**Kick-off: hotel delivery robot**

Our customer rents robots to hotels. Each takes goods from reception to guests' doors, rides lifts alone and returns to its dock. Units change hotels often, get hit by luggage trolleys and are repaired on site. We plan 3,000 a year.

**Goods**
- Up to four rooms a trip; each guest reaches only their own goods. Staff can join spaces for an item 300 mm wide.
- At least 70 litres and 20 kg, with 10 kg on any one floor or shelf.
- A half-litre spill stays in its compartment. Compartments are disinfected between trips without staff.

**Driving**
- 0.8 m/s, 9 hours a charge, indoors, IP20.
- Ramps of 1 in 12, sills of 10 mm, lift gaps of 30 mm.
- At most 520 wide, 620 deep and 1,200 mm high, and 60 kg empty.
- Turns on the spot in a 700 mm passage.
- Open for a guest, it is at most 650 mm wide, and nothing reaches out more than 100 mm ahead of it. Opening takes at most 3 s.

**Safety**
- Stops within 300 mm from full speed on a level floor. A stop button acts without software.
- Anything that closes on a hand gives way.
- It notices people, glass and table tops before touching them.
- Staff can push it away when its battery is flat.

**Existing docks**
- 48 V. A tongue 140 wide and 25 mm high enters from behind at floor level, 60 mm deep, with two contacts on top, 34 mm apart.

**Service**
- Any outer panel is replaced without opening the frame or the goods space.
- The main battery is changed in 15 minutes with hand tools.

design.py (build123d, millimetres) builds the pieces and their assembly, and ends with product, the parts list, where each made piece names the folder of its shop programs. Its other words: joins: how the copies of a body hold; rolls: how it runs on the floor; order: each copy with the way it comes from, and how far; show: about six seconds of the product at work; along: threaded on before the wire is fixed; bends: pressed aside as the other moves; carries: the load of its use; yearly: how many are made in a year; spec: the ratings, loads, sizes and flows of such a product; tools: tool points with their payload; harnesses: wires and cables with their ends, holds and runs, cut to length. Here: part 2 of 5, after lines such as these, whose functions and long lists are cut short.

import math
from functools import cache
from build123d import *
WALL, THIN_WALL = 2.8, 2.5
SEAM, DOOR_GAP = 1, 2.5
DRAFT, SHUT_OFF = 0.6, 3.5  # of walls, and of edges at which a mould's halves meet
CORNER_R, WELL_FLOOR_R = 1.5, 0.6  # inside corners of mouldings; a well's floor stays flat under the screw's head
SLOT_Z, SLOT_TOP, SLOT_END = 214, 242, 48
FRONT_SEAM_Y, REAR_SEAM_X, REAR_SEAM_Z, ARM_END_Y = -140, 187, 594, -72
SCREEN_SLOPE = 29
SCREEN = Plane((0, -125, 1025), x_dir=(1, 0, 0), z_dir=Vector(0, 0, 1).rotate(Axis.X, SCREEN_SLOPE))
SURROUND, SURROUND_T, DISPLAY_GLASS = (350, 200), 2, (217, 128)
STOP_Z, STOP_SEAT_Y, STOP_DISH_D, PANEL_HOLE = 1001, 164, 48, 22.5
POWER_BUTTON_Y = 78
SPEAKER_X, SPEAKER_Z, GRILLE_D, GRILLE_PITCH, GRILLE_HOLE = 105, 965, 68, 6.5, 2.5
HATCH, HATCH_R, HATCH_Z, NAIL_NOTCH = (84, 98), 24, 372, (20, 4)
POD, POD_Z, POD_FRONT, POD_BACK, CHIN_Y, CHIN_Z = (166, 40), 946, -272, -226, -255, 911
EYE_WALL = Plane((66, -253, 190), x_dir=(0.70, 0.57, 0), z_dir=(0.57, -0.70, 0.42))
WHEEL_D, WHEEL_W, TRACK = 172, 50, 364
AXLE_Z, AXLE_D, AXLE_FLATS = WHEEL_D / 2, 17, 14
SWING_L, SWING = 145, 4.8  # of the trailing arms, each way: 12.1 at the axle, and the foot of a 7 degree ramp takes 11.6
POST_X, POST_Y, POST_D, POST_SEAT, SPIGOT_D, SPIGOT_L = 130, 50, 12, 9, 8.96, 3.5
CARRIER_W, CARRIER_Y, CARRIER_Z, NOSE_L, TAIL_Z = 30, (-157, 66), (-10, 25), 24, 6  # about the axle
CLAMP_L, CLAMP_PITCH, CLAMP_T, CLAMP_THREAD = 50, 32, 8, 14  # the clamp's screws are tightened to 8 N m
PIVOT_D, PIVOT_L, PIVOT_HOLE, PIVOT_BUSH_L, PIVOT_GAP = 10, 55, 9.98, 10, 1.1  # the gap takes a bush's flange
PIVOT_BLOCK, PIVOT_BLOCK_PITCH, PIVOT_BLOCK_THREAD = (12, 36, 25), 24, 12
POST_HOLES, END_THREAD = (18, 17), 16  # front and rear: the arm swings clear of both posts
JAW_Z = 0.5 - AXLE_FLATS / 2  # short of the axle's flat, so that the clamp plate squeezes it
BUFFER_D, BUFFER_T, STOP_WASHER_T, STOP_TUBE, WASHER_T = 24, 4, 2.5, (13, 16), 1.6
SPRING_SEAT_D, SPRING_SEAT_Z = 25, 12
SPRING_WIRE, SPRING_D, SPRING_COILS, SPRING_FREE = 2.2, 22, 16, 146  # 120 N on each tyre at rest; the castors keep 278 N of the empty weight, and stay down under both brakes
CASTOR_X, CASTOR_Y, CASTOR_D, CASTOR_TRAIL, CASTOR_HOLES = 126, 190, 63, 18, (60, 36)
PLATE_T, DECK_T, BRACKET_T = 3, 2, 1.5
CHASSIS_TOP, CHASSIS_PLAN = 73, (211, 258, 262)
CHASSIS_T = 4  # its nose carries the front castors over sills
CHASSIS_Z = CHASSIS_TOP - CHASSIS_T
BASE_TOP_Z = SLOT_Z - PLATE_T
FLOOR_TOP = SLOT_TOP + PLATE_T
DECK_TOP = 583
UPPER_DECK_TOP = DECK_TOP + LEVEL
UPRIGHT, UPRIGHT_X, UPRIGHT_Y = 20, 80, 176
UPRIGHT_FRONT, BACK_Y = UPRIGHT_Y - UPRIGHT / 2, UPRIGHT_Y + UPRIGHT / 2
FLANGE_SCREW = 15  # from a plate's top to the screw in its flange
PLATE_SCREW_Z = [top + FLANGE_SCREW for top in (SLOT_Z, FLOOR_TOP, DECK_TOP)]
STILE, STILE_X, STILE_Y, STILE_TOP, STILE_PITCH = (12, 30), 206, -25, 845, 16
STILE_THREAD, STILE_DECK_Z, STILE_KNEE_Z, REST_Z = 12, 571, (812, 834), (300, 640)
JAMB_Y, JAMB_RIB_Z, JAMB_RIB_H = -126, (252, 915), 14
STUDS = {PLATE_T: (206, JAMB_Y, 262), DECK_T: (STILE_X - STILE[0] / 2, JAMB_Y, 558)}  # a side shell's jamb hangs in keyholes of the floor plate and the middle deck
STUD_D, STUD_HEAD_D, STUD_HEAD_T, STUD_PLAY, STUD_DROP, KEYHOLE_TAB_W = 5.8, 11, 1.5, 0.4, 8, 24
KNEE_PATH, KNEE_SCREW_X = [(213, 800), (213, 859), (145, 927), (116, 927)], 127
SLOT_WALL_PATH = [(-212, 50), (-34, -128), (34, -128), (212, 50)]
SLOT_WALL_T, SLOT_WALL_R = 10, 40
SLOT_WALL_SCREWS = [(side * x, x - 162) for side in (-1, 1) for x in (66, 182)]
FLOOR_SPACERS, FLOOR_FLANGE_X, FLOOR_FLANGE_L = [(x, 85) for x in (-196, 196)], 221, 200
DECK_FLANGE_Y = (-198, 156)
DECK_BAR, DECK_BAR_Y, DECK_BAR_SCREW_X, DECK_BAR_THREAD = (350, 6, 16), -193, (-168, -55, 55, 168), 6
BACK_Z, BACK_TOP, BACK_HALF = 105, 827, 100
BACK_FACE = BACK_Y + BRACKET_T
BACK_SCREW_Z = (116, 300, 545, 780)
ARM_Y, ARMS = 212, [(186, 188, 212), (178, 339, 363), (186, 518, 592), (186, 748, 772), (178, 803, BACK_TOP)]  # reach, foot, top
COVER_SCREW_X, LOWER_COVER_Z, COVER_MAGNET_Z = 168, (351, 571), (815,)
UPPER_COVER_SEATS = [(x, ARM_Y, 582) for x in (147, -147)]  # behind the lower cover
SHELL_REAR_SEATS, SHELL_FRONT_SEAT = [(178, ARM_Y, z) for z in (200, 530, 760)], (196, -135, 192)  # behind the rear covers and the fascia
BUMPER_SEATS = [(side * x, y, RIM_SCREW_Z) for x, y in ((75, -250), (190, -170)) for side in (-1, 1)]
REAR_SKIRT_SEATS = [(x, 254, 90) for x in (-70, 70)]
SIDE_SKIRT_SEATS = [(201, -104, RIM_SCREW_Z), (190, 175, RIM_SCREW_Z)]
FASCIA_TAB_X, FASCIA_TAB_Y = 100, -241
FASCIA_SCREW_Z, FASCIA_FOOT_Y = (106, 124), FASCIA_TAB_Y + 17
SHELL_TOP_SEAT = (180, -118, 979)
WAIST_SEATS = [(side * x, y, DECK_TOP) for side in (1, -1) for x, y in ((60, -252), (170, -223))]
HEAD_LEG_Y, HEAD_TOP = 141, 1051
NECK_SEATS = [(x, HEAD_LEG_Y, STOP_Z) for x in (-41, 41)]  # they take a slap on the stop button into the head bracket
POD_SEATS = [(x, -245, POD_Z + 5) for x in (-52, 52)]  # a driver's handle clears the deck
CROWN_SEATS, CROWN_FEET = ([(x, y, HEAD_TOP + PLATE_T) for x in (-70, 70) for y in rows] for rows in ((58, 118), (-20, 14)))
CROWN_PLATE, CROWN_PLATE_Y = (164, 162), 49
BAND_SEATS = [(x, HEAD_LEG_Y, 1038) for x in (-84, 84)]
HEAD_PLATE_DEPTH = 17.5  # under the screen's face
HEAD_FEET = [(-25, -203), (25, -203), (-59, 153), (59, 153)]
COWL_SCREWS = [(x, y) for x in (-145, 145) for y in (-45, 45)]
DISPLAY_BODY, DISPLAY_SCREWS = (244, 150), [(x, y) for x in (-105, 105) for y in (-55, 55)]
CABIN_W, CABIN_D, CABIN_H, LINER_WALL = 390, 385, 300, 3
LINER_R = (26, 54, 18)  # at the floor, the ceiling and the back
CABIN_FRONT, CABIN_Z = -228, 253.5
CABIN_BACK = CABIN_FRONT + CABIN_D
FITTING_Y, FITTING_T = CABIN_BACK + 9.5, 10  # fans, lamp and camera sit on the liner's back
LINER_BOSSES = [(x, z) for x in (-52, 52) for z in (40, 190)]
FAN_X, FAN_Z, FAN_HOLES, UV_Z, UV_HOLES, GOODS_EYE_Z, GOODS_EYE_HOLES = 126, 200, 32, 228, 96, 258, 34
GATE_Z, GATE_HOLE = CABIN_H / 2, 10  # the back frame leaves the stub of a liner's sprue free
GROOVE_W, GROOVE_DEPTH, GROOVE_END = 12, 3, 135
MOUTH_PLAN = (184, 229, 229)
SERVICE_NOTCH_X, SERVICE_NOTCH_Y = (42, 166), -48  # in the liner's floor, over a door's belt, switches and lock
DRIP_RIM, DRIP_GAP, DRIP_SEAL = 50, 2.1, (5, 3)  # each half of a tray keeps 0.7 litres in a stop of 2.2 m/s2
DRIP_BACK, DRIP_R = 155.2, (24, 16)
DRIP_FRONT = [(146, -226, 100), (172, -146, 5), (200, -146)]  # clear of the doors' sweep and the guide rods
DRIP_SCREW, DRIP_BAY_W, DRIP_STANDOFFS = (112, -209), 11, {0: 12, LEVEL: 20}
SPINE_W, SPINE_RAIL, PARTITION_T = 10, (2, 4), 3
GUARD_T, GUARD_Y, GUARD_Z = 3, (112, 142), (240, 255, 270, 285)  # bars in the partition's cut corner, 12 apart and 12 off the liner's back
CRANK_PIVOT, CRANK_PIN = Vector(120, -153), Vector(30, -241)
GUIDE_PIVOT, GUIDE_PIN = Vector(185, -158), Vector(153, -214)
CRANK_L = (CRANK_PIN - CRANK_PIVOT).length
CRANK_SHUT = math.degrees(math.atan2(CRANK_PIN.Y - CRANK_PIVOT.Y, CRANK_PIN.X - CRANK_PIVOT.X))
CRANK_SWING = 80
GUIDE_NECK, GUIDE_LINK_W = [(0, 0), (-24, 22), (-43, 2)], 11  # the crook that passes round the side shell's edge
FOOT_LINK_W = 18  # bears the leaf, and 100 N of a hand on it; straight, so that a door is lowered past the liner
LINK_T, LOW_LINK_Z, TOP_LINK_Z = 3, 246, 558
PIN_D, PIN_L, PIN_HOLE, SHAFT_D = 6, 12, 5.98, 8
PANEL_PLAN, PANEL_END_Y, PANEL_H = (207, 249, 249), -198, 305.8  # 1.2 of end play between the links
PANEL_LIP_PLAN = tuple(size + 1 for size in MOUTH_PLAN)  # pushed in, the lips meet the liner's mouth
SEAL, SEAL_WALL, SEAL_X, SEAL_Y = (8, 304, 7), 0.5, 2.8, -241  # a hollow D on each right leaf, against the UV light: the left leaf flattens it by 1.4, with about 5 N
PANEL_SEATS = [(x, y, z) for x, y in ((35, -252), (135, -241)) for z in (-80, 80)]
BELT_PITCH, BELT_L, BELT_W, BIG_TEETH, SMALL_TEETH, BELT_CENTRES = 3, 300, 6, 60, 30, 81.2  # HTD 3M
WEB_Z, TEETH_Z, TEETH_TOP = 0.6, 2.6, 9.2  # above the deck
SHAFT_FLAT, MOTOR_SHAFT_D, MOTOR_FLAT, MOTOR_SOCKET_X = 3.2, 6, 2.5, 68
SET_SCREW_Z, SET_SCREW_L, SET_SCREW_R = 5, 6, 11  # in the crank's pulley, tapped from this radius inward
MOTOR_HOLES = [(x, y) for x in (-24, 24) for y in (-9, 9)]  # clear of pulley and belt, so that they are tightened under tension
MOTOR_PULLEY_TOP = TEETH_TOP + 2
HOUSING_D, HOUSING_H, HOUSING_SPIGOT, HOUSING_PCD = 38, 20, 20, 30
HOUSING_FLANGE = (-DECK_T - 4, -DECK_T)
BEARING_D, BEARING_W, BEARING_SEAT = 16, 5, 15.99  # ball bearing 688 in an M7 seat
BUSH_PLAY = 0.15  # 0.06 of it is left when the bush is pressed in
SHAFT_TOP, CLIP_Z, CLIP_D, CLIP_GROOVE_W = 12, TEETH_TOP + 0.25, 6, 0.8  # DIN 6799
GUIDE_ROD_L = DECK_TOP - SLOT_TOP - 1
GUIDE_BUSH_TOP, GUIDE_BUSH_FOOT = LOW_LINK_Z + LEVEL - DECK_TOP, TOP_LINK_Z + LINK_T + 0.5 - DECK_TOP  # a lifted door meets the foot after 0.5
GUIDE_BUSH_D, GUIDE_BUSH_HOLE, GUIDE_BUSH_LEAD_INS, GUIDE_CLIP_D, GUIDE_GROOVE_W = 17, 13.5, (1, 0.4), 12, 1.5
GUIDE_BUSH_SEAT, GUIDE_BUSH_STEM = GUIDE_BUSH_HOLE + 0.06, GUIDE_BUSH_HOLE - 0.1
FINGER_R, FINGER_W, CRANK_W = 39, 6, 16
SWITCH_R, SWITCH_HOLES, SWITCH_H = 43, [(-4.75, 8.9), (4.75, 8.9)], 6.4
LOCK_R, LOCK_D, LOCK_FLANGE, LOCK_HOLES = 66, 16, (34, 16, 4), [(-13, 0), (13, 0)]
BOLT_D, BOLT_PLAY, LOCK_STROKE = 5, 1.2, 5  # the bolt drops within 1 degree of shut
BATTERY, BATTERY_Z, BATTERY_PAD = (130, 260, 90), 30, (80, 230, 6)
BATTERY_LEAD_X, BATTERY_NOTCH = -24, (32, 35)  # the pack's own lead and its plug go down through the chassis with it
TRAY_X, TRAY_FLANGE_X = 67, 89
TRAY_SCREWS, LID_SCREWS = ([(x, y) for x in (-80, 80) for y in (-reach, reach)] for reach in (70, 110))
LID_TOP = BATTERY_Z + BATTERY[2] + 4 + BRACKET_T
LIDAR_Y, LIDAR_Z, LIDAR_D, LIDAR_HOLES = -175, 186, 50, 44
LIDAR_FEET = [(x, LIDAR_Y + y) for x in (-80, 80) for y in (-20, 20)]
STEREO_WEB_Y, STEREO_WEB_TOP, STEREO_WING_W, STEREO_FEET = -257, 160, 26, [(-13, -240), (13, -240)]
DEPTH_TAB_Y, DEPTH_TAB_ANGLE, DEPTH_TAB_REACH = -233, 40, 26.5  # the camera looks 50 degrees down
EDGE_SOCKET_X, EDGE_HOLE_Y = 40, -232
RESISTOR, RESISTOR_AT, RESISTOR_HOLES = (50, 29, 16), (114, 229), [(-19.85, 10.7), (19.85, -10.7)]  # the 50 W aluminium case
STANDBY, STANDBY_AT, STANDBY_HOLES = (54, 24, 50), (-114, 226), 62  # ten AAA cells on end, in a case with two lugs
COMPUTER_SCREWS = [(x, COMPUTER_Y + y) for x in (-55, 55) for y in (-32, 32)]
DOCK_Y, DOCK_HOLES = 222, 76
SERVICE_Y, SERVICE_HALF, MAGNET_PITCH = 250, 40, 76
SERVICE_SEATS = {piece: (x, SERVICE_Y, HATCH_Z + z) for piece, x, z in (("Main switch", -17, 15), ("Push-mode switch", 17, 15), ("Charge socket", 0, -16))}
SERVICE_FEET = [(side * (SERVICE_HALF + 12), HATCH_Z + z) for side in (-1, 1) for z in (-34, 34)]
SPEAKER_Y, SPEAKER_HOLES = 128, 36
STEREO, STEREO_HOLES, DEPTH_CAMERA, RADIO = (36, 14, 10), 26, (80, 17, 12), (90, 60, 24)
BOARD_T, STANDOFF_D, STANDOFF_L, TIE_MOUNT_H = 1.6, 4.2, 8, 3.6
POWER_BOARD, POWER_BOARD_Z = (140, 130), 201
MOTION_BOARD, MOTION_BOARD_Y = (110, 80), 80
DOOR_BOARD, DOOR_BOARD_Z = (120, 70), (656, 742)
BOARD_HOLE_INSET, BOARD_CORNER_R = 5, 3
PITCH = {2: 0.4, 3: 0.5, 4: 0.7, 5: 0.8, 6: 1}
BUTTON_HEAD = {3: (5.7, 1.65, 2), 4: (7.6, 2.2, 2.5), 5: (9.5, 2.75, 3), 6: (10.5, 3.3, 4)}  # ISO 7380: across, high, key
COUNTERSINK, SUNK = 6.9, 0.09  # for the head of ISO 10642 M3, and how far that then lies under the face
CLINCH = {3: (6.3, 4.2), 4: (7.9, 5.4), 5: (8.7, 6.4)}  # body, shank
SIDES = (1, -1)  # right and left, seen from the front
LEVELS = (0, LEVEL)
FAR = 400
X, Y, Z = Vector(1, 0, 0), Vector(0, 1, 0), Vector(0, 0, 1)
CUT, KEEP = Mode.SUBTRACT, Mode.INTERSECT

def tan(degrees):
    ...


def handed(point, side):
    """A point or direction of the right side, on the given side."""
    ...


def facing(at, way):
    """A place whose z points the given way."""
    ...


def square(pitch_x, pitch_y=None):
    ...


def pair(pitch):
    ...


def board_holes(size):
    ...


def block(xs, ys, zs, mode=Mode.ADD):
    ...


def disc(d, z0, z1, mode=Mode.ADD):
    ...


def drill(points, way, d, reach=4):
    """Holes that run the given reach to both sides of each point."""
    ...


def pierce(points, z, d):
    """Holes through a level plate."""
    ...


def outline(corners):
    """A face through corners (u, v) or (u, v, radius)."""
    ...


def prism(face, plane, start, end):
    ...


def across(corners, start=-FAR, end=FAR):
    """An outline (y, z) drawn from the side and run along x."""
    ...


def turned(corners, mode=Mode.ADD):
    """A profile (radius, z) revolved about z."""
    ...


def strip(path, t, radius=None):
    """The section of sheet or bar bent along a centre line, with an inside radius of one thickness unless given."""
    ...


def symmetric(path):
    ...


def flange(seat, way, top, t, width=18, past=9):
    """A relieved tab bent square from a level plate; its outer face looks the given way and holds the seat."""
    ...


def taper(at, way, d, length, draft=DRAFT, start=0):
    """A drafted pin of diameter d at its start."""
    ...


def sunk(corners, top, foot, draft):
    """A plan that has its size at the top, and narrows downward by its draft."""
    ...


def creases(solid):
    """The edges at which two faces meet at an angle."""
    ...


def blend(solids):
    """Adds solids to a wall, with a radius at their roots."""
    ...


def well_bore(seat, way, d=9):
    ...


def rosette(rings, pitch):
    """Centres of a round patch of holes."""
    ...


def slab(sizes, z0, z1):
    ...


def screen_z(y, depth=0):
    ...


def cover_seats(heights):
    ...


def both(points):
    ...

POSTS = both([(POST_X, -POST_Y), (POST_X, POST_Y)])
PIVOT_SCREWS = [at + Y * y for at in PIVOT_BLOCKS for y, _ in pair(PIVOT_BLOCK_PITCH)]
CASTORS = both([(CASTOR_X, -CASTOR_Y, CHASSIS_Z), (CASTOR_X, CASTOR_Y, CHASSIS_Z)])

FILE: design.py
CASTOR_SCREWS = [castor + hole for castor in CASTORS for hole in square(*CASTOR_HOLES)]
UPRIGHTS = both([(UPRIGHT_X, UPRIGHT_Y)])
STILE_SCREWS = both([(STILE_X, STILE_Y + y) for y, _ in pair(STILE_PITCH)])
KNEE_SCREWS = both([(KNEE_SCREW_X, STILE_Y + y) for y, _ in pair(STILE_PITCH)])
SPEAKER_SCREWS = both([(SPEAKER_X + x, SPEAKER_Y - 19) for x, _ in pair(SPEAKER_HOLES)])
DOCK_SCREWS = [(x, DOCK_Y) for x, _ in pair(DOCK_HOLES)]
FASCIA_FEET = both([(FASCIA_TAB_X, FASCIA_FOOT_Y)])
DECK_BAR_SCREWS = [(x, DECK_BAR_Y) for x in DECK_BAR_SCREW_X]
MOTOR_AT = CRANK_PIVOT + Y * BELT_CENTRES
HOUSING_HOLES = [Vector(HOUSING_PCD / 2, 0).rotate(Axis.Z, 90 + 120 * k) for k in range(3)]
DEPTH_TAB = Pos(0, DEPTH_TAB_Y, UPPER_DECK_TOP - DECK_T / 2) * Rot(180 - DEPTH_TAB_ANGLE, 0, 0) * Pos(0, DEPTH_TAB_REACH, DECK_T / 2)
RESISTOR_SCREWS = [Vector(RESISTOR_AT) + hole for hole in RESISTOR_HOLES]
STANDBY_SCREWS = [Vector(STANDBY_AT) + hole for hole in pair(STANDBY_HOLES)]


def upright_flanges(top, t):
    for side in SIDES:
        seat = (side * UPRIGHT_X, UPRIGHT_FRONT, top + FLANGE_SCREW)
        flange(seat, Y, top, t, UPRIGHT)
        drill([seat], Y, 5.5)


def shell_tabs(seats, way, top, t, d):
    """A tab and a hole for each screw of a shell; tabs that look sideways are repeated on the left."""
    for side in SIDES if way == X else (1,):
        for seat in seats:
            flange(handed(seat, side), handed(way, side), top, t)
            drill([handed(seat, side)], way, d)


def keyholes(stud):
    """A stud of each side shell goes in at the top, and drops into the slot."""
    drill(both([Vector(stud) + Z * STUD_DROP]), X, STUD_HEAD_D + 1)
    for x, y, z in both([stud]):
        with BuildSketch(Plane.YZ.offset(x)) as slot:
            with Locations((y, z + STUD_DROP / 2)):
                SlotCenterToCenter(STUD_DROP + 2, STUD_D + 2 * STUD_PLAY, rotation=90)
        extrude(slot.sketch, 4, both=True, mode=CUT)


def make_chassis_plate():
    with BuildPart() as plate:
        add(slab(CHASSIS_PLAN, CHASSIS_Z, CHASSIS_TOP))
        with BuildSketch(Plane.XY.offset(CHASSIS_Z)):
            RectangleRounded(2 * TRAY_X + 7, BATTERY[1] + 10, 2)
            with Locations((BATTERY_LEAD_X, BATTERY[1] / 2)):
                RectangleRounded(BATTERY_NOTCH[0], 2 * BATTERY_NOTCH[1], 10)
            with Locations(both([(TRACK / 2 + 20, 0)])):
                RectangleRounded(WHEEL_W + 50, WHEEL_D + 14, 6)
            with Locations(both([(POST_X + 12, 0)])):
                RectangleRounded(2 * CARRIER_W, CLAMP_L + 6, 3)
                SlotOverall(3 * CARRIER_W, 20)  # the motor's lead dips here at full droop
        extrude(amount=CHASSIS_T, mode=CUT)
        shell_tabs(BUMPER_SEATS, -Y, CHASSIS_TOP, CHASSIS_T, CLINCH[4][1])
        shell_tabs(REAR_SKIRT_SEATS, Y, CHASSIS_TOP, CHASSIS_T, CLINCH[4][1])
        shell_tabs(SIDE_SKIRT_SEATS, X, CHASSIS_TOP, CHASSIS_T, CLINCH[4][1])
        pierce(CASTOR_SCREWS, CHASSIS_Z, CLINCH[5][1])
        pierce(LIDAR_FEET + STEREO_FEET + DOCK_SCREWS, CHASSIS_Z, CLINCH[4][1])
        pierce(TRAY_SCREWS + LID_SCREWS + FASCIA_FEET + PIVOT_SCREWS, CHASSIS_Z, 5.5)
        pierce(UPRIGHTS, CHASSIS_Z, 6.6)
        pierce(POSTS, CHASSIS_Z, POST_SEAT)
        pierce(RESISTOR_SCREWS + STANDBY_SCREWS, CHASSIS_Z, 3)
        pierce([(0, DOCK_Y)], CHASSIS_Z, 30)
        pierce([(EDGE_SOCKET_X, EDGE_HOLE_Y)], CHASSIS_Z, 20)
    return plate.part


def make_fascia_bracket():
    """Stays on the fascia; one screw from under the chassis frees it."""
    y, z = FASCIA_TAB_Y + PLATE_T / 2, CHASSIS_TOP + PLATE_T / 2
    with BuildPart() as bracket:
        add(prism(strip([(y, FASCIA_SCREW_Z[1] + 9), (y, z), (FASCIA_FOOT_Y + 9, z)], PLATE_T), Plane.YZ, -10, 10))
        drill([(0, y, height) for height in FASCIA_SCREW_Z], Y, 4.5)
        pierce([(0, FASCIA_FOOT_Y)], z, CLINCH[5][1])
    return bracket.part


def level_plate(sizes, top, t):
    add(slab(sizes, top - t, top))
    block((-FAR, FAR), (UPRIGHT_FRONT - t, FAR), (top - t, top), CUT)


def make_base_top_plate():
    with BuildPart() as plate:
        level_plate((222, 268, 270), SLOT_Z, PLATE_T)
        block((-FAR, FAR), (-FAR, FRONT_SEAM_Y + SEAM), (BASE_TOP_Z, SLOT_Z), CUT)
        upright_flanges(SLOT_Z, PLATE_T)
        shell_tabs(both([SHELL_FRONT_SEAT]), -Y, SLOT_Z, PLATE_T, CLINCH[4][1])
        pierce(POSTS, SLOT_Z, 6.6)
        pierce(SLOT_WALL_SCREWS + FLOOR_SPACERS, SLOT_Z, CLINCH[5][1])
    return plate.part


def make_slot_wall():
    """Bounds the lidar's 270 degrees, and carries the cabins."""
    with BuildPart() as wall:
        add(prism(strip(SLOT_WALL_PATH, SLOT_WALL_T, SLOT_WALL_R - SLOT_WALL_T / 2), Plane.XY, SLOT_Z, SLOT_TOP))
        drill([(x, y, SLOT_Z) for x, y in SLOT_WALL_SCREWS], Z, 5.5, 30)
    return wall.part


def make_floor_plate():
    with BuildPart() as plate:
        level_plate((222, 268, 270), FLOOR_TOP, PLATE_T)
        upright_flanges(FLOOR_TOP, PLATE_T)
        for side in SIDES:  # these carry the side uprights over the lidar's slot
            flange((side * FLOOR_FLANGE_X, 0, FLOOR_TOP + FLANGE_SCREW), X * side, FLOOR_TOP, PLATE_T, FLOOR_FLANGE_L)
            flange(handed(STUDS[PLATE_T], side), X * side, FLOOR_TOP, PLATE_T, KEYHOLE_TAB_W, STUD_DROP - 1)
        keyholes(STUDS[PLATE_T])
        pierce(both([DRIP_SCREW]), FLOOR_TOP, STANDOFF_D)
        pierce(SLOT_WALL_SCREWS + FLOOR_SPACERS + STILE_SCREWS, FLOOR_TOP, 5.5)
        pierce(both([GUIDE_PIVOT]), FLOOR_TOP, SHAFT_D + 2)
    return plate.part


def motor_place(side, top):
    return Pos(handed(MOTOR_AT, side) + Z * top) * Rot(0, 0, 90 + 90 * side)


def crank_place(side, top, opened=0):
    """On the crank's axis, x along the crank and the pulley's finger."""
    return Pos(handed(CRANK_PIVOT, side) + Z * top) * Rot(0, 0, 90 + side * (CRANK_SHUT + opened - 90))


def switch_place(side, top, opened):
    """The finger meets one switch at each end of its swing."""
    turned_over = (side > 0) != bool(opened)
    return crank_place(side, top, opened) * Pos(SWITCH_R, 0, SWITCH_H / 2) * Rot(180 * turned_over, 0, 0)


def lock_place(side, top):
    """Ahead of the shut crank, x toward the robot's middle."""
    beside = crank_place(side, top) * Pos(LOCK_R, side * ((CRANK_W + BOLT_D) / 2 + BOLT_PLAY))
    return Pos(beside.position) * Rot(0, 0, 90 + 90 * side)


def spots(place, points):
    return [(place * Pos(Vector(p))).position for p in points]


def door_drive_holes(top):
    pierce(DECK_BAR_SCREWS, top, 3.4)
    for side in SIDES:
        pivot = handed(CRANK_PIVOT, side)
        pierce([pivot], top, HOUSING_SPIGOT + 0.2)
        with Locations([pivot + hole + Z * top for hole in HOUSING_HOLES]):
            CounterSinkHole(1.7, COUNTERSINK / 2, 2 * DECK_T, 90)
        pierce([handed(GUIDE_PIVOT, side)], top, GUIDE_BUSH_HOLE)
        pierce([lock_place(side, top).position], top, LOCK_D + 0.4)
        pierce([p for opened in (0, CRANK_SWING) for p in spots(switch_place(side, top, opened), SWITCH_HOLES)], top, 2)
        pierce(spots(lock_place(side, top), LOCK_HOLES), top, 3)
        with BuildSketch(Plane(motor_place(side, top))) as cuts:
            with Locations(MOTOR_HOLES):
                SlotOverall(6, 3.4, rotation=90)  # the motor slides to tension the belt
            Circle(6)
            with Locations((MOTOR_SOCKET_X, 0)):
                RectangleRounded(16, 26, 3)
        extrude(cuts.sketch, -DECK_T, mode=CUT)


def make_middle_deck():
    half, (front, rear) = STILE_X - STILE[0] / 2, DECK_FLANGE_Y
    with BuildPart() as deck:
        level_plate((224, 269, 266), DECK_TOP, DECK_T)
        for side in SIDES:  # with the deck bar, these keep the loaded sill off the lower doors
            block((side * (half - 3 * DECK_T), side * FAR), (-FAR, FAR), (DECK_TOP - DECK_T, DECK_TOP), CUT)
            flange((side * half, (front + rear) / 2, STILE_DECK_Z), X * side, DECK_TOP, DECK_T, rear - front, 7.5)
            ear = symmetric([(KEYHOLE_TAB_W / 2, STUDS[DECK_T][2] - 10, 4), (KEYHOLE_TAB_W / 2, STILE_DECK_Z)])
            add(Pos(0, JAMB_Y) * across(ear, side * (half - DECK_T), side * half))
        keyholes(STUDS[DECK_T])
        pierce(both([DRIP_SCREW]), DECK_TOP, STANDOFF_D)
        drill(both([(half, STILE_Y + y, STILE_DECK_Z) for y, _ in pair(STILE_PITCH)]), X, CLINCH[5][1])
        upright_flanges(DECK_TOP, DECK_T)
        door_drive_holes(DECK_TOP)
        pierce(WAIST_SEATS, DECK_TOP, CLINCH[4][1])
        with BuildSketch(Plane.XY.offset(DECK_TOP)):
            with Locations(both([(115, 70)])):
                RectangleRounded(110, 120, 15)
        extrude(amount=-DECK_T, mode=CUT)
    return deck.part


def make_upper_deck():
    top = UPPER_DECK_TOP
    sheet = (top - DECK_T, top)
    with BuildPart() as deck:
        add(slab((205, 246, 246), *sheet))
        block((-FAR, FAR), (SHELL_TOP_SEAT[1], FAR), sheet, CUT)
        add(slab((180, 240, 192), *sheet))
        block((-POD[0] / 2 - 3, POD[0] / 2 + 3), (-FAR, POD_BACK + 6), sheet, CUT)
        block((-UPRIGHT_X + 14, UPRIGHT_X - 14), (UPRIGHT_FRONT, FAR), sheet, CUT)  # the cables come up here
        for x, y, _ in POD_SEATS:
            block((x - 9, x + 9), (y, POD_BACK + 8), sheet)
        shell_tabs(POD_SEATS, -Y, top, DECK_T, 4.5)
        shell_tabs([SHELL_TOP_SEAT], X, top, DECK_T, 4.5)
        root = Vector(DEPTH_TAB_Y, top - DECK_T / 2)
        add(prism(strip([root + (16, 0), root, root + Vector(-DEPTH_TAB_REACH - 8.5, 0).rotate(Axis.Z, -DEPTH_TAB_ANGLE)], DECK_T), Plane.YZ, -32, 32))
        with Locations(DEPTH_TAB):
            Box(20, 11, 3 * DECK_T, mode=CUT)
            with Locations(pair(LIDAR_HOLES)):
                Cylinder(1.7, 3 * DECK_T, mode=CUT)
        door_drive_holes(top)
        pierce(UPRIGHTS, top, 6.6)
        pierce(KNEE_SCREWS, top, 4.5)
        pierce(HEAD_FEET, top, CLINCH[4][1])
        pierce(SPEAKER_SCREWS, top, CLINCH[3][1])
    return deck.part


def make_deck_bar():
    """Stiffens a deck's front from below, over the sweep of the cranks."""
    with BuildPart() as bar:
        Box(*DECK_BAR, align=(Align.CENTER, Align.CENTER, Align.MAX))
        tapped([(x, 0, 0) for x in DECK_BAR_SCREW_X], -Z, 3, DECK_BAR_THREAD)
    return bar.part


def make_rear_upright():
    """Stands at its height in the robot."""
    ends = (CHASSIS_TOP, UPPER_DECK_TOP - DECK_T)
    with BuildPart() as upright:
        with BuildSketch(Plane.XY.offset(ends[0])):
            RectangleRounded(UPRIGHT, UPRIGHT, 1)
        extrude(amount=ends[1] - ends[0])
        drill([(0, 0, z) for z in (*PLATE_SCREW_Z, *BACK_SCREW_Z)], Y, 5, UPRIGHT)
        tapped([(0, 0, ends[0])], Z, 6, END_THREAD)
        tapped([(0, 0, ends[1])], -Z, 6, END_THREAD)
    return upright.part


def tapped(points, way, d, depth):
    """Blind threads, drilled three pitches deeper."""
    core, drilled = (d - PITCH[d]) / 2, depth + 3 * PITCH[d]
    hole = Solid.revolve(Plane.XZ * outline([(0, 0), (d / 2, 0), (d / 2, depth), (core, depth), (core, drilled), (0, drilled + core / tan(59))]), 360, Axis.Z)
    add([facing(p, way) * hole for p in points], mode=CUT)


def make_side_upright():
    with BuildPart() as upright:
        with BuildSketch(Plane.XY.offset(FLOOR_TOP)):
            RectangleRounded(*STILE, 1)
        extrude(amount=STILE_TOP - FLOOR_TOP)
        tapped([(0, y, FLOOR_TOP) for y, _ in pair(STILE_PITCH)], Z, 5, STILE_THREAD)
        drill([(0, y, STILE_DECK_Z) for y, _ in pair(STILE_PITCH)], X, 5.5, STILE[0])
        drill([(0, 0, z) for z in STILE_KNEE_Z], X, 5, STILE[0])
    return upright.part


def make_knee_bracket():
    with BuildPart() as knee:
        add(prism(strip(KNEE_PATH, DECK_T), Plane.XZ, -STILE[1] / 2, STILE[1] / 2))
        drill([(KNEE_PATH[0][0], 0, z) for z in STILE_KNEE_Z], X, 5.5)
        pierce([(KNEE_SCREW_X, y) for y, _ in pair(STILE_PITCH)], KNEE_PATH[-1][1], CLINCH[4][1])
    return knee.part


def back_board_place(z):
    """On the standoffs of the back frame: z to the rear, y up."""
    return Location(Plane((0, BACK_Y + STANDOFF_L, z), x_dir=-X, z_dir=Y))


BOARD_PLACES = {
    "Power board": [back_board_place(POWER_BOARD_Z)],
    "Door board": [back_board_place(z) * Rot(0, 0, turn) for z, turn in zip(DOOR_BOARD_Z, (0, 180))],
    "Motion board": [Pos(0, MOTION_BOARD_Y, LID_TOP - BRACKET_T + STANDOFF_L)],
}
BACK_STANDOFFS = [p for name, size in (("Power board", POWER_BOARD), ("Door board", DOOR_BOARD)) for at in BOARD_PLACES[name] for p in spots(at, board_holes(size))]
LID_STANDOFFS = spots(BOARD_PLACES["Motion board"][0], board_holes(MOTION_BOARD))
LINER_SCREWS = [(x, BACK_FACE, CABIN_Z + level + z) for level in LEVELS for x, z in LINER_BOSSES]
BACK_SCREWS = both([(UPRIGHT_X, BACK_FACE, z) for z in BACK_SCREW_Z])


def make_back_frame():
    """Carries the boards; its arms reach out to the side shells and the rear covers."""
    t = BRACKET_T
    web_y, arm_y, root = BACK_Y + t / 2, ARM_Y - t / 2, BACK_HALF + 5
    with BuildPart() as frame:
        block((-BACK_HALF, BACK_HALF), (BACK_Y, BACK_FACE), (BACK_Z, BACK_TOP))
        for reach, *span in ARMS:
            add(prism(strip(symmetric([(root, web_y), (root + arm_y - web_y, arm_y), (reach, arm_y)]), t), Plane.XY, *span))
        with BuildSketch(Plane.XZ.offset(-BACK_FACE)):
            for z, height in ((CABIN_Z + 245, 70), (DECK_TOP + 5, 46), (BACK_TOP + 10, 64)):
                with Locations((0, z)):
                    RectangleRounded(124, height, 8)
        extrude(amount=t, mode=CUT)
        drill(BACK_SCREWS, Y, 5.5)
        drill(LINER_SCREWS, Y, 4.5)
        drill([(0, BACK_Y, CABIN_Z + level + GATE_Z) for level in LEVELS], Y, GATE_HOLE)
        drill(cover_seats(LOWER_COVER_Z) + UPPER_COVER_SEATS + both(SHELL_REAR_SEATS), Y, CLINCH[4][1])
        drill(BACK_STANDOFFS, Y, STANDOFF_D, STANDOFF_L + 1)
        drill([(x, BACK_Y, z) for x, z in SERVICE_FEET], Y, CLINCH[3][1])
    return frame.part


def make_head_bracket():
    t = BRACKET_T
    foot_z, top_z, leg_y, riser_y = UPPER_DECK_TOP + t / 2, HEAD_TOP - t / 2, HEAD_LEG_Y - t / 2, -190
    riser_z = screen_z(riser_y, HEAD_PLATE_DEPTH + t / 2)
    ridge_y = riser_y + (top_z - riser_z) / tan(SCREEN_SLOPE)
    plate = SCREEN.offset(-HEAD_PLATE_DEPTH - t)
    with BuildPart() as bracket:
        path = [(riser_y - 22, foot_z), (riser_y, foot_z), (riser_y, riser_z), (ridge_y, top_z), (leg_y, top_z), (leg_y, foot_z), (leg_y + 22, foot_z)]
        add(prism(strip(path, t), Plane.YZ, -96, 96))
        for side in SIDES:
            block((side * 40, side * FAR), (-FAR, -150), (900, 1100), CUT)
            block((side * 68, side * FAR), (100, FAR), (900, STOP_Z + 24), CUT)
        block((-34, 34), (100, FAR), (900, STOP_Z + 24), CUT)
        block((-16, 16), (-FAR, riser_y + 4), (900, riser_z - 9), CUT)  # the depth camera's cable passes
        with BuildSketch(plate):
            RectangleRounded(312, 138, 8)
        extrude(amount=t)
        with BuildSketch(plate):
            RectangleRounded(150, 70, 8)
            with Locations(COWL_SCREWS):
                Circle(STANDOFF_D / 2)
            with Locations(DISPLAY_SCREWS):
                Circle(1.7)
            with Locations([(x, (z - plate.origin.Z) / plate.y_dir.Z) for x, _, z in BAND_SEATS]):
                SlotOverall(28, 10, rotation=90)  # a long driver passes to the light band's screws
        extrude(amount=t, mode=CUT)
        pierce(CROWN_SEATS, top_z, 11)
        pierce(CROWN_FEET, top_z, CLINCH[4][1])
        drill(BAND_SEATS + NECK_SEATS, Y, 4.5)
        pierce([(0, POWER_BUTTON_Y)], top_z, 50)
        pierce(HEAD_FEET, foot_z, 4.5)
    return bracket.part


def make_crown_plate():
    """Goes under the crown on the bench; its front is screwed down from above, where the cowl then covers it."""
    with BuildPart() as plate:
        with BuildSketch(Plane.XY.offset(HEAD_TOP)):
            with Locations((0, CROWN_PLATE_Y)):
                RectangleRounded(*CROWN_PLATE, 10)
                RectangleRounded(*(size - 48 for size in CROWN_PLATE), 10, mode=CUT)
        extrude(amount=PLATE_T)
        pierce(CROWN_SEATS + CROWN_FEET, HEAD_TOP, 4.5)
    return plate.part


def make_battery_tray():
    """Hangs under the chassis, so that the pack comes out downward."""
    t, end = DECK_T, BATTERY[1] / 2 + 3
    with BuildPart() as tray:
        path = symmetric([(TRAY_X, BATTERY_Z - t / 2), (TRAY_X, CHASSIS_Z - t / 2), (TRAY_FLANGE_X, CHASSIS_Z - t / 2)])
        add(prism(strip(path, t), Plane.XZ, 3 * t - end, end - 3 * t))
        for way in (Y, -Y):
            flange(way * end + Z * (BATTERY_Z + 8), way, BATTERY_Z, t, 80)
        pierce(TRAY_SCREWS, CHASSIS_Z, 5.5)
        pierce(LID_SCREWS, CHASSIS_Z, 11)
    return tray.part


def make_battery_lid():
    t = BRACKET_T
    foot_z = CHASSIS_TOP + t / 2
    with BuildPart() as lid:
        add(prism(strip(symmetric([(TRAY_X + 1, LID_TOP - t / 2), (TRAY_X + 1, foot_z), (TRAY_FLANGE_X, foot_z)]), t), Plane.XZ, -125, 125))
        pierce(TRAY_SCREWS + LID_SCREWS, foot_z, CLINCH[5][1])
        pierce(COMPUTER_SCREWS, LID_TOP, CLINCH[3][1])
        pierce(LID_STANDOFFS, LID_TOP, STANDOFF_D)
    return lid.part


def make_battery_pad():
    width, length, thickness = BATTERY_PAD
    with BuildPart() as pad:
        with BuildSketch():
            RectangleRounded(width, length, thickness)
        extrude(amount=thickness)
    return pad.part


def make_lidar_bracket():
    t = DECK_T
    with BuildPart() as bracket:
        path = symmetric([(37, LIDAR_Z - t / 2), (67, CHASSIS_TOP + t / 2), (90, CHASSIS_TOP + t / 2)])
        add(prism(strip(path, t), Plane.XZ, -LIDAR_Y - 30, -LIDAR_Y + 30))
        pierce(LIDAR_FEET, CHASSIS_TOP, 4.5)
        pierce([(x, LIDAR_Y + y) for x, y in square(LIDAR_HOLES)], LIDAR_Z, 3.4)
    return bracket.part


def eye_slot(depth):
    """The middle of the right camera's slot, the given depth into the fascia's wall."""
    return EYE_WALL.origin - Y * (depth / EYE_WALL.z_dir.Y)


def stereo_place(side):
    """On a wing of the camera bracket, square behind the slot and close to its window."""
    at = eye_slot(WALL / 2) - EYE_WALL.z_dir * (WALL / 2 + SURROUND_T + 0.6 + STEREO[2])
    return facing(handed(at, side), handed(EYE_WALL.z_dir, side))


def make_camera_bracket():
    t, foot_z = BRACKET_T, CHASSIS_TOP + BRACKET_T / 2
    eye = stereo_place(1).position - EYE_WALL.z_dir * (t / 2)
    fold, ahead = EYE_WALL.z_dir.cross(Y).normalized(), STEREO_WEB_Y - eye.Y
    along = X.rotate(Axis.Z, EYE_WALL.z_dir.get_angle(-Y))
    bend = along * (ahead / along.Y)
    with BuildPart() as bracket:
        add(prism(strip([(STEREO_WEB_Y, STEREO_WEB_TOP), (STEREO_WEB_Y, foot_z), (STEREO_WEB_Y + 27, foot_z)], t), Plane.YZ, -22, 22))
        wing = prism(strip([bend - X * 45, bend, along * 17], t), Plane(eye, x_dir=Y.cross(fold), z_dir=fold), -STEREO_WING_W / 2, STEREO_WING_W / 2)
        add([wing, wing.mirror(Plane.YZ)])
        pierce(STEREO_FEET, CHASSIS_TOP, 4.5)
        with Locations([stereo_place(side) * Pos(hole) for side in SIDES for hole in pair(STEREO_HOLES)]):
            Cylinder(1.7, 6, mode=CUT)
    return bracket.part


def make_service_bracket():
    """Holds the main switch, the push-mode switch and the charge socket behind the hatch, whose magnets cling to it."""
    t = BRACKET_T
    with BuildPart() as bracket:
        path = symmetric([(SERVICE_HALF, SERVICE_Y - t / 2), (SERVICE_HALF, BACK_FACE + t / 2), (SERVICE_HALF + 21, BACK_FACE + t / 2)])
        add(prism(strip(path, t), Plane.XY, HATCH_Z - 46, HATCH_Z + 46))
        drill(SERVICE_SEATS.values(), Y, PANEL_HOLE)
        drill([(x, BACK_FACE, z) for x, z in SERVICE_FEET], Y, 3.4)
    return bracket.part


# ================================================================ suspension
POST_L = BASE_TOP_Z - CHASSIS_TOP
STOP_GAP = AXLE_Z - CHASSIS_TOP - BUFFER_T  # under and over the arm, at the front post
BUMP_Z = AXLE_Z + CARRIER_Z[1] + STOP_GAP

STOP_TUBE_L = BASE_TOP_Z - BUMP_Z - BUFFER_T - STOP_WASHER_T
SPRING_FITTED = BASE_TOP_Z - AXLE_Z - SPRING_SEAT_Z


def make_wheel_carrier():
    """A trailing arm, built about the axle. The motor's reaction presses the tyre down as it drives, and loads the castors as it brakes."""
    width, (front, rear), (foot, top) = (-CARRIER_W / 2, CARRIER_W / 2), CARRIER_Y, CARRIER_Z
    with BuildPart() as carrier:
        block(width, (front, front + NOSE_L), (foot, top))
        block(width, (front + NOSE_L, -CLAMP_L / 2), (0, top))
        block(width, (-CLAMP_L / 2, CLAMP_L / 2), (JAW_Z, top))
        block(width, (CLAMP_L / 2, rear), (TAIL_Z, top))
        Box(CARRIER_W, AXLE_D + 0.1, AXLE_FLATS, mode=CUT)
        for y, d in zip((-POST_Y, POST_Y), POST_HOLES):
            drill([(0, y, 0)], Z, d, top)
        with Locations((0, POST_Y)):
            disc(SPRING_SEAT_D, SPRING_SEAT_Z, top, CUT)
        drill([(0, -SWING_L, 0)], X, PIVOT_HOLE, CARRIER_W)
        tapped([(0, y, JAW_Z) for y, _ in pair(CLAMP_PITCH)], Z, 6, CLAMP_THREAD)
    return carrier.part


def make_pivot_block():
    """One stands on the chassis at each side of an arm's nose."""
    thickness, length, height = PIVOT_BLOCK
    with BuildPart() as bearing:
        with BuildSketch(Plane.XZ):
            RectangleRounded(thickness, height, 0.5, align=(Align.CENTER, Align.MIN))
        extrude(amount=length / 2, both=True)
        drill([(0, 0, AXLE_Z - CHASSIS_TOP)], X, PIVOT_D + 2, thickness)
        tapped([(0, y, 0) for y, _ in pair(PIVOT_BLOCK_PITCH)], Z, 5, PIVOT_BLOCK_THREAD)
    return bearing.part


def make_axle_clamp():
    with BuildPart() as clamp:
        with BuildSketch():
            RectangleRounded(CARRIER_W, CLAMP_L, 4)
            with GridLocations(0, CLAMP_PITCH, 1, 2):
                Circle(3.3, mode=CUT)
        extrude(amount=CLAMP_T)
    return clamp.part


def make_guide_post():
    """Carries the base's top plate; the front one holds an arm's stops, the rear one guides its spring."""
    slide, spigot = POST_D / 2, SPIGOT_D / 2
    with BuildPart() as post:
        foot = [(0, -SPIGOT_L), (spigot - 0.3, -SPIGOT_L), (spigot, 0.3 - SPIGOT_L), (spigot, 0), (slide - 0.3, 0), (slide, 0.3)]
        turned([*foot, (slide, POST_L - 0.5), (slide - 0.5, POST_L), (0, POST_L)])
        tapped([(0, 0, -SPIGOT_L)], Z, 6, END_THREAD)
        tapped([(0, 0, POST_L)], -Z, 6, END_THREAD)
    return post.part


def make_stop_tube():
    return make_ring(*STOP_TUBE, STOP_TUBE_L)


def make_wheel_spring():
    return make_ring(SPRING_D - 2 * SPRING_WIRE, SPRING_D, SPRING_FITTED)


# ================================================================ cabins
def liner_taper(y):
    return (y - CABIN_FRONT) * tan(DRAFT)


@cache
def tub(inset=0):
    """The liner's outside, or what lies the given depth inside it. The floor is z = 0 at the mouth."""
    grow = LINER_WALL - inset

    def section(y):
        g = grow - liner_taper(y)
        return Plane.XZ.offset(-y) * outline(symmetric([(CABIN_W / 2 + g, -g, LINER_R[0] + g), (CABIN_W / 2 + g, CABIN_H + g, LINER_R[1] + g)]))

    def groove(y):
        g = grow - liner_taper(y)
        return Plane.XZ.offset(-y) * outline(symmetric([(GROOVE_W / 2 + g, CABIN_H / 2), (GROOVE_W / 2 + g, CABIN_H + GROOVE_DEPTH + g)]))

    with BuildPart() as form:
        loft([section(CABIN_FRONT - 40), section(CABIN_BACK + grow)], ruled=True)
        fillet(form.faces().sort_by(Axis.Y)[-1].edges(), LINER_R[2] + grow)
        loft([groove(CABIN_FRONT - 40), groove(GROOVE_END + grow)], ruled=True)
    return form.part.solid()


FAN_SCREWS = [(x + k * FAN_HOLES / 2, FAN_Z + k * FAN_HOLES / 2) for x in (-FAN_X, FAN_X) for k in (-1, 1)]
FITTING_SCREWS = FAN_SCREWS + [(x, UV_Z) for x, _ in pair(UV_HOLES)] + [(x, GOODS_EYE_Z) for x, _ in pair(GOODS_EYE_HOLES)]


def liner_trim():
    """All that lies behind the liner's mouth, which follows the doors, and beside the two notches in its floor."""
    heights, jamb, (inner, outer) = (-20, CABIN_H + 20), GUIDE_PIVOT.Y + 11, SERVICE_NOTCH_X
    lean, front = tan(SHUT_OFF), CABIN_FRONT - 10
    notch = [(inner - (SERVICE_NOTCH_Y - front) * lean, front), (inner, SERVICE_NOTCH_Y, 10), (outer, SERVICE_NOTCH_Y, 10), (outer + (SERVICE_NOTCH_Y - jamb) * lean, jamb)]
    with BuildPart() as trim:
        add(slab(MOUTH_PLAN, *heights))
        block((-FAR, FAR), (jamb, FAR), heights)
        opening = prism(outline([*notch, (CABIN_W / 2, jamb), (CABIN_W / 2, front)]), Plane.XY, -20, 20)
        add([opening, opening.mirror(Plane.YZ)], mode=CUT)
    return trim.part.solid()


def make_cabin_liner():
    back = CABIN_BACK + LINER_WALL
    with BuildPart() as liner:
        add(liner_trim())
        add(tub(), mode=KEEP)
        add(tub(LINER_WALL), mode=CUT)
        for x in (-FAN_X, FAN_X):
            at = (x, FITTING_Y, FAN_Z)
            add(taper(at, -Y, 41, FITTING_Y - back + 1) - taper(at, -Y, 38, FITTING_Y - back + 1, -DRAFT))
            drill([(x + p.X, CABIN_BACK, FAN_Z + p.Y) for p in rosette(2, 7.5)], Y, 5, 3)
        for seats, y, d, pilot in ((LINER_BOSSES, BACK_Y, 8.4, 3.4), (FITTING_SCREWS, FITTING_Y, 6.4, 2.3)):
            add([taper((x, y, z), -Y, d, y - back + 1) for x, z in seats])
            add([taper((x, y, z), -Y, pilot, y - back, -DRAFT) for x, z in seats], mode=CUT)
        add(taper((0, BACK_Y, GATE_Z), -Y, 4.5, BACK_Y - back + 1, 1))  # the stub of the sprue
        with BuildSketch(Plane.XZ.offset(-back)):
            with Locations((0, UV_Z)):
                SlotOverall(UV_HOLES - 14, 11)
            with Locations((0, GOODS_EYE_Z - 4)):
                Circle(9)
        extrude(amount=LINER_WALL, mode=CUT)
    return liner.part


def make_partition():
    """Slides on the tray's spine and in the liner's groove; its top corner is cut away for the lamp and the camera, and barred to a hand."""
    front, rear = CABIN_FRONT + 2, CABIN_BACK - 2
    low = [(y, liner_taper(y) + DRIP_RIM, 5) for y in (front, rear)]
    high = [(y, CABIN_H + GROOVE_DEPTH - 0.8 - liner_taper(y)) for y in (70, front)]
    with BuildPart() as partition:
        add(across([*low, (rear, UV_Z - 24, 8), (*high[0], 8), (*high[1], 5)], -PARTITION_T / 2, PARTITION_T / 2))
        for z in GUARD_Z:  # the bars and their uprights start inside the plate
            block((-PARTITION_T / 2, PARTITION_T / 2), (66, GUARD_Y[-1] + GUARD_T), (z, z + GUARD_T))
        for y in GUARD_Y:
            block((-PARTITION_T / 2, PARTITION_T / 2), (y, y + GUARD_T), (200, GUARD_Z[-1] + GUARD_T))
        drill([(0, front + 32, CABIN_H / 2)], X, 28)
        with BuildSketch(Plane.YZ):  # fins that centre it where the groove is wide
            with Locations((front + 18, high[1][1] - 1.6)):
                SlotOverall(16, 2)
        extrude(amount=GROOVE_W / 2 - 0.7, both=True, taper=1)
    return partition.part


@cache
def drip_tray_pan(inset=0):
    """The tray's floor, sides and back, which follow the liner's, or what lies the given depth inside them."""
    gap, top = DRIP_GAP + inset, DRIP_RIM + 2
    with BuildPart() as form:
        add(sunk(symmetric([(CABIN_W / 2 - liner_taper(y) - gap, y) for y in (CABIN_FRONT - 10, DRIP_BACK - inset)]), top, inset, DRAFT))
        fillet(form.edges().group_by(Axis.Z)[0].filter_by(lambda edge: abs(edge.center().X) > 1), DRIP_R[0] - inset)
        fillet([e for e in form.faces().sort_by(Axis.Y)[-1].edges() if e.center().Z < top - 0.5], DRIP_R[1] - inset)
    return form.part.solid()


def drip_tray_lip(inset):
    """All that lies behind the tray's front."""
    (corner_x, front, radius), (neck_x, jamb, crook), (end_x, _) = DRIP_FRONT
    shift = inset * math.tan(math.atan2(jamb - front, neck_x - corner_x) / 2)
    corners = [(corner_x - shift, front + inset, radius - inset), (neck_x - shift, jamb + inset, crook + inset), (end_x, jamb + inset), (end_x, FAR)]
    return sunk(symmetric(corners), DRIP_RIM + 4, -2, DRAFT)


def drip_tray_spine(inset=0):
    """The ridge between the two compartments, or what lies the given depth inside it."""
    flank = [(SPINE_W / 2 - inset + (DRIP_RIM - z) * tan(2), z) for z in (-LINER_WALL, DRIP_RIM - inset)]
    return prism(outline(symmetric(flank)), Plane.XZ, -FAR, FAR)


def drip_tray_bays(grow=0, foot=LINER_WALL, draft=DRAFT):
    """The lip steps round each screw, so that no hole lies in the wet."""
    (x, y), half = DRIP_SCREW, DRIP_BAY_W / 2 + grow
    bay = symmetric([(half, y - 30), (half, y + half, half - 2)])
    return [Pos(side * x, 0) * sunk(bay, DRIP_RIM + 6, foot, draft) for side in SIDES]


def drip_tray_wells(inset):
    return (drip_tray_pan(inset) & drip_tray_lip(inset)) - drip_tray_spine(LINER_WALL - inset)


def rounded_under_rim(solid, radius):
    return solid.fillet(radius, [edge for edge in creases(solid) if edge.center().Z < DRIP_RIM])


def make_drip_tray():
    """The cabin's floor from wall to wall. It keeps what is spilt; with two screws out it lifts, and leaves by the doors on a slant."""
    rail_w, rail_h = SPINE_RAIL
    with BuildPart() as tray:
        add(rounded_under_rim(drip_tray_pan() & drip_tray_lip(0), LINER_WALL))
        split(bisect_by=Plane.XY.offset(DRIP_RIM), keep=Keep.BOTTOM)
        ends = [(DRIP_FRONT[0][1] + LINER_WALL + 1, -LINER_WALL), (CABIN_BACK - DRIP_GAP - LINER_WALL - 1, -LINER_WALL)]
        ends += [(y + lean, DRIP_RIM) for (y, _), lean in zip(ends[::-1], (-0.5, 0.5))]
        wet = [half - drip_tray_bays(THIN_WALL, 0, -DRAFT) for half in drip_tray_wells(LINER_WALL).solids()]
        hollows = [*wet, drip_tray_spine(LINER_WALL) & across(ends), *drip_tray_bays()]
        add([rounded_under_rim(solid, CORNER_R) for solid in hollows], mode=CUT)
        with BuildSketch(Plane.XY.offset(DRIP_RIM)):  # the partition slides between two rails
            with Locations([(x, CABIN_FRONT + CABIN_D / 2) for x, _ in pair(PARTITION_T + 0.6 + rail_w)]):
                SlotOverall(CABIN_D - 12, rail_w, rotation=90)
        extrude(amount=rail_h, taper=3)
        pierce(both([DRIP_SCREW]), 0, 3.4)
        seat_z = SLOT_TOP + DRIP_STANDOFFS[0] - CABIN_Z - liner_taper(DRIP_SCREW[1])
        add([taper(at, -Z, 6, 1, 45) for at in both([(*DRIP_SCREW, seat_z)])], mode=CUT)  # the standoffs' seats
    return tray.part


def make_tray_seal():
    """Runs round the sides and back of the tray's rim, and presses on the liner."""
    height, thickness = DRIP_SEAL
    with BuildPart() as seal:
        block((-FAR, FAR), (DRIP_FRONT[-1][1] + LINER_WALL, FAR), (DRIP_RIM - height, DRIP_RIM))
        add(drip_tray_pan(-thickness), mode=KEEP)
        add(drip_tray_pan(), mode=CUT)
    return seal.part


# ================================================================ doors
CLOSING_FACE = Plane((SEAL_X, SEAL_Y, 0), x_dir=Y.rotate(Axis.Z, DRAFT), z_dir=-X.rotate(Axis.Z, DRAFT))


def panel_half_height(y):
    return PANEL_H / 2 + (y - GUIDE_PIN.Y) * tan(DRAFT)


def panel_wedge(inset):
    rows = [(y, panel_half_height(y) - inset) for y in (-260, PANEL_END_Y + inset)]
    return across([*((y, -z) for y, z in rows), *rows[::-1]], 0).split(CLOSING_FACE.offset(-inset), Keep.BOTTOM)


def panel_face(inset):
    return slab([size - inset for size in PANEL_PLAN], -FAR, FAR)


def make_inner_door_panel(drilled=True):
    """The same at top and bottom, so that one moulding serves all four leaves."""
    with BuildPart() as panel:
        add(panel_wedge(0))
        add(panel_face(0), mode=KEEP)
        add(slab(PANEL_LIP_PLAN, -FAR, FAR), mode=CUT)
        pocket = panel_wedge(LINK_T) & panel_face(THIN_WALL)
        add(pocket.fillet(CORNER_R, [edge for edge in creases(pocket) if edge.center().Y < PANEL_END_Y]), mode=CUT)
        blend([taper(seat, Y, 13.6, 20) - panel_face(THIN_WALL / 2) for seat in PANEL_SEATS])
        add([well_bore(seat, Y) for seat in PANEL_SEATS], mode=CUT)
        drill(PANEL_SEATS, Y, 4.5)
        if drilled:
            drill([CRANK_PIN, GUIDE_PIN], Z, PIN_D + 2, PANEL_H)
    return panel.part


def make_crank():
    with BuildPart() as crank:
        with BuildSketch():
            with Locations((CRANK_L / 2, 0)):
                SlotCenterToCenter(CRANK_L, CRANK_W)
            Circle(10)
            Circle(SHAFT_D / 2 + 0.05, mode=CUT)
            with Locations((CRANK_L, 0)):
                Circle(PIN_HOLE / 2, mode=CUT)
        extrude(amount=LINK_T)
    return crank.part


def cranked_link(neck, width, hub_d, eye_d):
    pin = GUIDE_PIN - GUIDE_PIVOT
    with BuildPart() as link:
        with BuildSketch():
            add(strip([*neck, pin], width, 0.6 * width))
            Circle(hub_d / 2)
            Circle(SHAFT_D / 2 + 0.05, mode=CUT)
            with Locations(pin):
                Circle(eye_d / 2)
                Circle(PIN_HOLE / 2, mode=CUT)
        extrude(amount=LINK_T)
    return link.part


def make_guide_link():
    return cranked_link(GUIDE_NECK, GUIDE_LINK_W, 18, 16)


def make_foot_link():
    return cranked_link([(0, 0)], FOOT_LINK_W, 20, FOOT_LINK_W)


def make_guide_rod():
    return make_pin(SHAFT_D, GUIDE_ROD_L)


def make_crank_shaft():
    """From the foot: crank seat, collar, bearing seats, pulley seat, clip groove. The deck's top is z = 0."""
    foot = TOP_LINK_Z - DECK_TOP
    with BuildPart() as shaft:
        disc(SHAFT_D, foot, SHAFT_TOP)
        chamfer(shaft.edges().sort_by(Axis.Z)[-1], 0.5)
        disc(SHAFT_D + 2, foot + LINK_T, -HOUSING_H)
        add(Pos(0, 0, CLIP_Z) * make_ring(CLIP_D, SHAFT_D + 2, CLIP_GROOVE_W), mode=CUT)
        for side in SIDES:
            block((side * SHAFT_FLAT, side * SHAFT_D), (-SHAFT_D, SHAFT_D), (0, SHAFT_TOP), CUT)
    return shaft.part


def make_bearing_housing():
    low, high = HOUSING_FLANGE
    with BuildPart() as housing:
        disc(HOUSING_SPIGOT + 2, -HOUSING_H, low)
        disc(HOUSING_D, low, high)
        disc(HOUSING_SPIGOT, high, 0)
        disc(BEARING_D - 2, -HOUSING_H, 0, CUT)
        disc(BEARING_SEAT, -BEARING_W, 0, CUT)
        disc(BEARING_SEAT, -HOUSING_H, BEARING_W - HOUSING_H, CUT)
        ends = housing.edges().filter_by(GeomType.CIRCLE).group_by(Axis.Z)
        chamfer(ends[0] + ends[-1], 0.3)
        with Locations([hole + Z * high for hole in HOUSING_HOLES]):
            CounterSinkHole(1.5, 1.9, 2 * (high - low), 90)  # so that the screws' heads seat in the deck, not here
    return housing.part


def pulley_radius(teeth):
    """Over the tips, for an HTD 3M belt."""
    return teeth * BELT_PITCH / (2 * math.pi) - 0.38


def toothed_rim(teeth, z0, z1):
    radius = pulley_radius(teeth)
    with BuildSketch(Plane.XY.offset(z0)) as rim:
        Circle(radius)
        with PolarLocations(radius - 0.25, teeth):
            Circle(0.95, mode=CUT)
        fillet(rim.vertices().filter_by(lambda corner: Vector(corner).length > radius - 0.01), 0.3)
    extrude(rim.sketch, z1 - z0)


def flat_bore(d, flats, z0, z1):
    with BuildSketch(Plane.XY.offset(z0)) as bore:
        Circle(d / 2)
        with Locations([(flat + math.copysign(d / 2, flat), 0) for flat in flats]):
            Rectangle(d, d, mode=CUT)
    extrude(bore.sketch, z1 - z0, mode=CUT)


def make_crank_pulley(drilled=True):
    """Its finger works both switches; a set screw on one of the shaft's flats takes up their play."""
    radius = pulley_radius(BIG_TEETH)
    with BuildPart() as pulley:
        toothed_rim(BIG_TEETH, TEETH_Z, TEETH_TOP)
        disc(2 * radius + 5, WEB_Z, TEETH_Z)
        disc(11.2, 0, WEB_Z)
        block((radius, FINGER_R), (-FINGER_W / 2, FINGER_W / 2), (WEB_Z, TEETH_Z))
        block((radius + 4, FINGER_R), (-FINGER_W / 2, FINGER_W / 2), (TEETH_Z, TEETH_Z + 1.6))
        with PolarLocations(17, 4, 45):
            Hole(7)
        if drilled:
            hole = [(0, 0), (1.5, 0), (1.5, SET_SCREW_R - 0.1), (1.7, SET_SCREW_R), (1.7, FINGER_R), (0, FINGER_R)]
            add(facing((0, 0, SET_SCREW_Z), -X) * Solid.revolve(Plane.XZ * outline(hole), 360, Axis.Z), mode=CUT)
        flat_bore(SHAFT_D + 0.1, [side * (SHAFT_FLAT + 0.04) for side in SIDES], 0, TEETH_TOP)
    return pulley.part


def make_motor_pulley():
    with BuildPart() as pulley:
        toothed_rim(SMALL_TEETH, TEETH_Z, TEETH_TOP)
        disc(2 * pulley_radius(SMALL_TEETH) + 5, TEETH_TOP, MOTOR_PULLEY_TOP)
        flat_bore(MOTOR_SHAFT_D + 0.08, [MOTOR_FLAT + 0.04], TEETH_Z, MOTOR_PULLEY_TOP)
    return pulley.part


def make_deck_bush():
    """Takes the top of a guide rod and holds its door down, against a clip under the deck; on the middle deck it takes the next rod's foot too."""
    bore = (SHAFT_D + BUSH_PLAY) / 2
    with BuildPart() as bush:
        disc(GUIDE_BUSH_D, 0, GUIDE_BUSH_TOP)
        disc(GUIDE_BUSH_SEAT, -DECK_T, 0)
        disc(GUIDE_CLIP_D, -DECK_T - GUIDE_GROOVE_W, -DECK_T)
        disc(GUIDE_BUSH_STEM, GUIDE_BUSH_FOOT, -DECK_T - GUIDE_GROOVE_W)
        chamfer(bush.edges().sort_by(Axis.Z)[0], 0.5)
        for z, lead_in in zip((GUIDE_BUSH_FOOT, GUIDE_BUSH_TOP), GUIDE_BUSH_LEAD_INS):
            with Locations(facing(Z * z, Z * z)):
                CounterSinkHole(bore, bore + lead_in, counter_sink_angle=90)
    return bush.part


def bare_board(size):
    with BuildPart() as board:
        with BuildSketch():
            RectangleRounded(*size, BOARD_CORNER_R)
            with Locations(board_holes(size)):
                Circle(1.6, mode=CUT)
        extrude(amount=BOARD_T)
    return board.part


def make_power_board():
    return bare_board(POWER_BOARD)


def make_motion_board():
    return bare_board(MOTION_BOARD)


def make_door_board():
    return bare_board(DOOR_BOARD)


# ================================================================ standard parts
def make_ring(bore, d, length):
    with BuildPart() as ring:
        disc(d, 0, length)
        disc(bore, 0, length, CUT)
    return ring.part


def make_pin(d, length, edge=0.5):
    with BuildPart() as pin:
        disc(d, 0, length)
        chamfer(pin.edges().filter_by(GeomType.CIRCLE), edge)
    return pin.part


def hex_socket(flats, top, depth):
    with BuildSketch(Plane.XY.offset(top)) as socket:
        RegularPolygon(flats / 2, 6, major_radius=False)
    extrude(socket.sketch, -depth, mode=CUT)


def shank(d, length):
    return [(0, -length), (0.38 * d, -length), (d / 2, 0.12 * d - length)]


def make_button_screw(d, length):
    across_head, height, key = BUTTON_HEAD[d]
    with BuildPart() as screw:
        turned([*shank(d, length), (d / 2, 0), (across_head / 2, 0), (across_head / 2, 0.15 * height), (0.4 * across_head, 0.6 * height), (0.24 * across_head, height), (0, height)])
        hex_socket(key, height, 0.6 * height)
    return screw.part


def make_cap_screw(d, length):
    with BuildPart() as screw:
        turned([*shank(d, length), (d / 2, 0), (0.95 * d, 0), (0.95 * d, d), (0, d)])
        hex_socket(0.75 * d, d, d / 2)
    return screw.part


def make_countersunk_screw(d, length):
    with BuildPart() as screw:
        turned([*shank(d, length), (d / 2, -0.62 * d), (1.12 * d, 0), (0, 0)])
        hex_socket(2, 0, 1.3)
    return screw.part


def make_set_screw(d, length):
    with BuildPart() as screw:
        turned([*shank(d, length), (d / 2, 0), (0, 0)])
        hex_socket(d / 2, 0, 0.78 * d)
    return screw.part


def make_tapping_screw(d, length):
    with BuildPart() as screw:
        turned([(0, -length), (0.1 * d, -length), (d / 2, 0.8 * d - length), (d / 2, 0), (0.95 * d, 0), (0.95 * d, 0.48 * d), (0.62 * d, 0.83 * d), (0, 0.83 * d)])
        with Locations(Pos(0, 0, 0.83 * d), Pos(0, 0, 0.83 * d) * Rot(0, 0, 90)):
            Box(d, 0.2 * d, 0.9 * d, mode=CUT)
    return screw.part


def make_clinch_nut(d):
    with BuildPart() as nut:
        disc(CLINCH[d][0], 0, min(2, d / 2))
        disc(CLINCH[d][1], -0.9, 0)
        disc(d, -0.9, 2, CUT)
    return nut.part
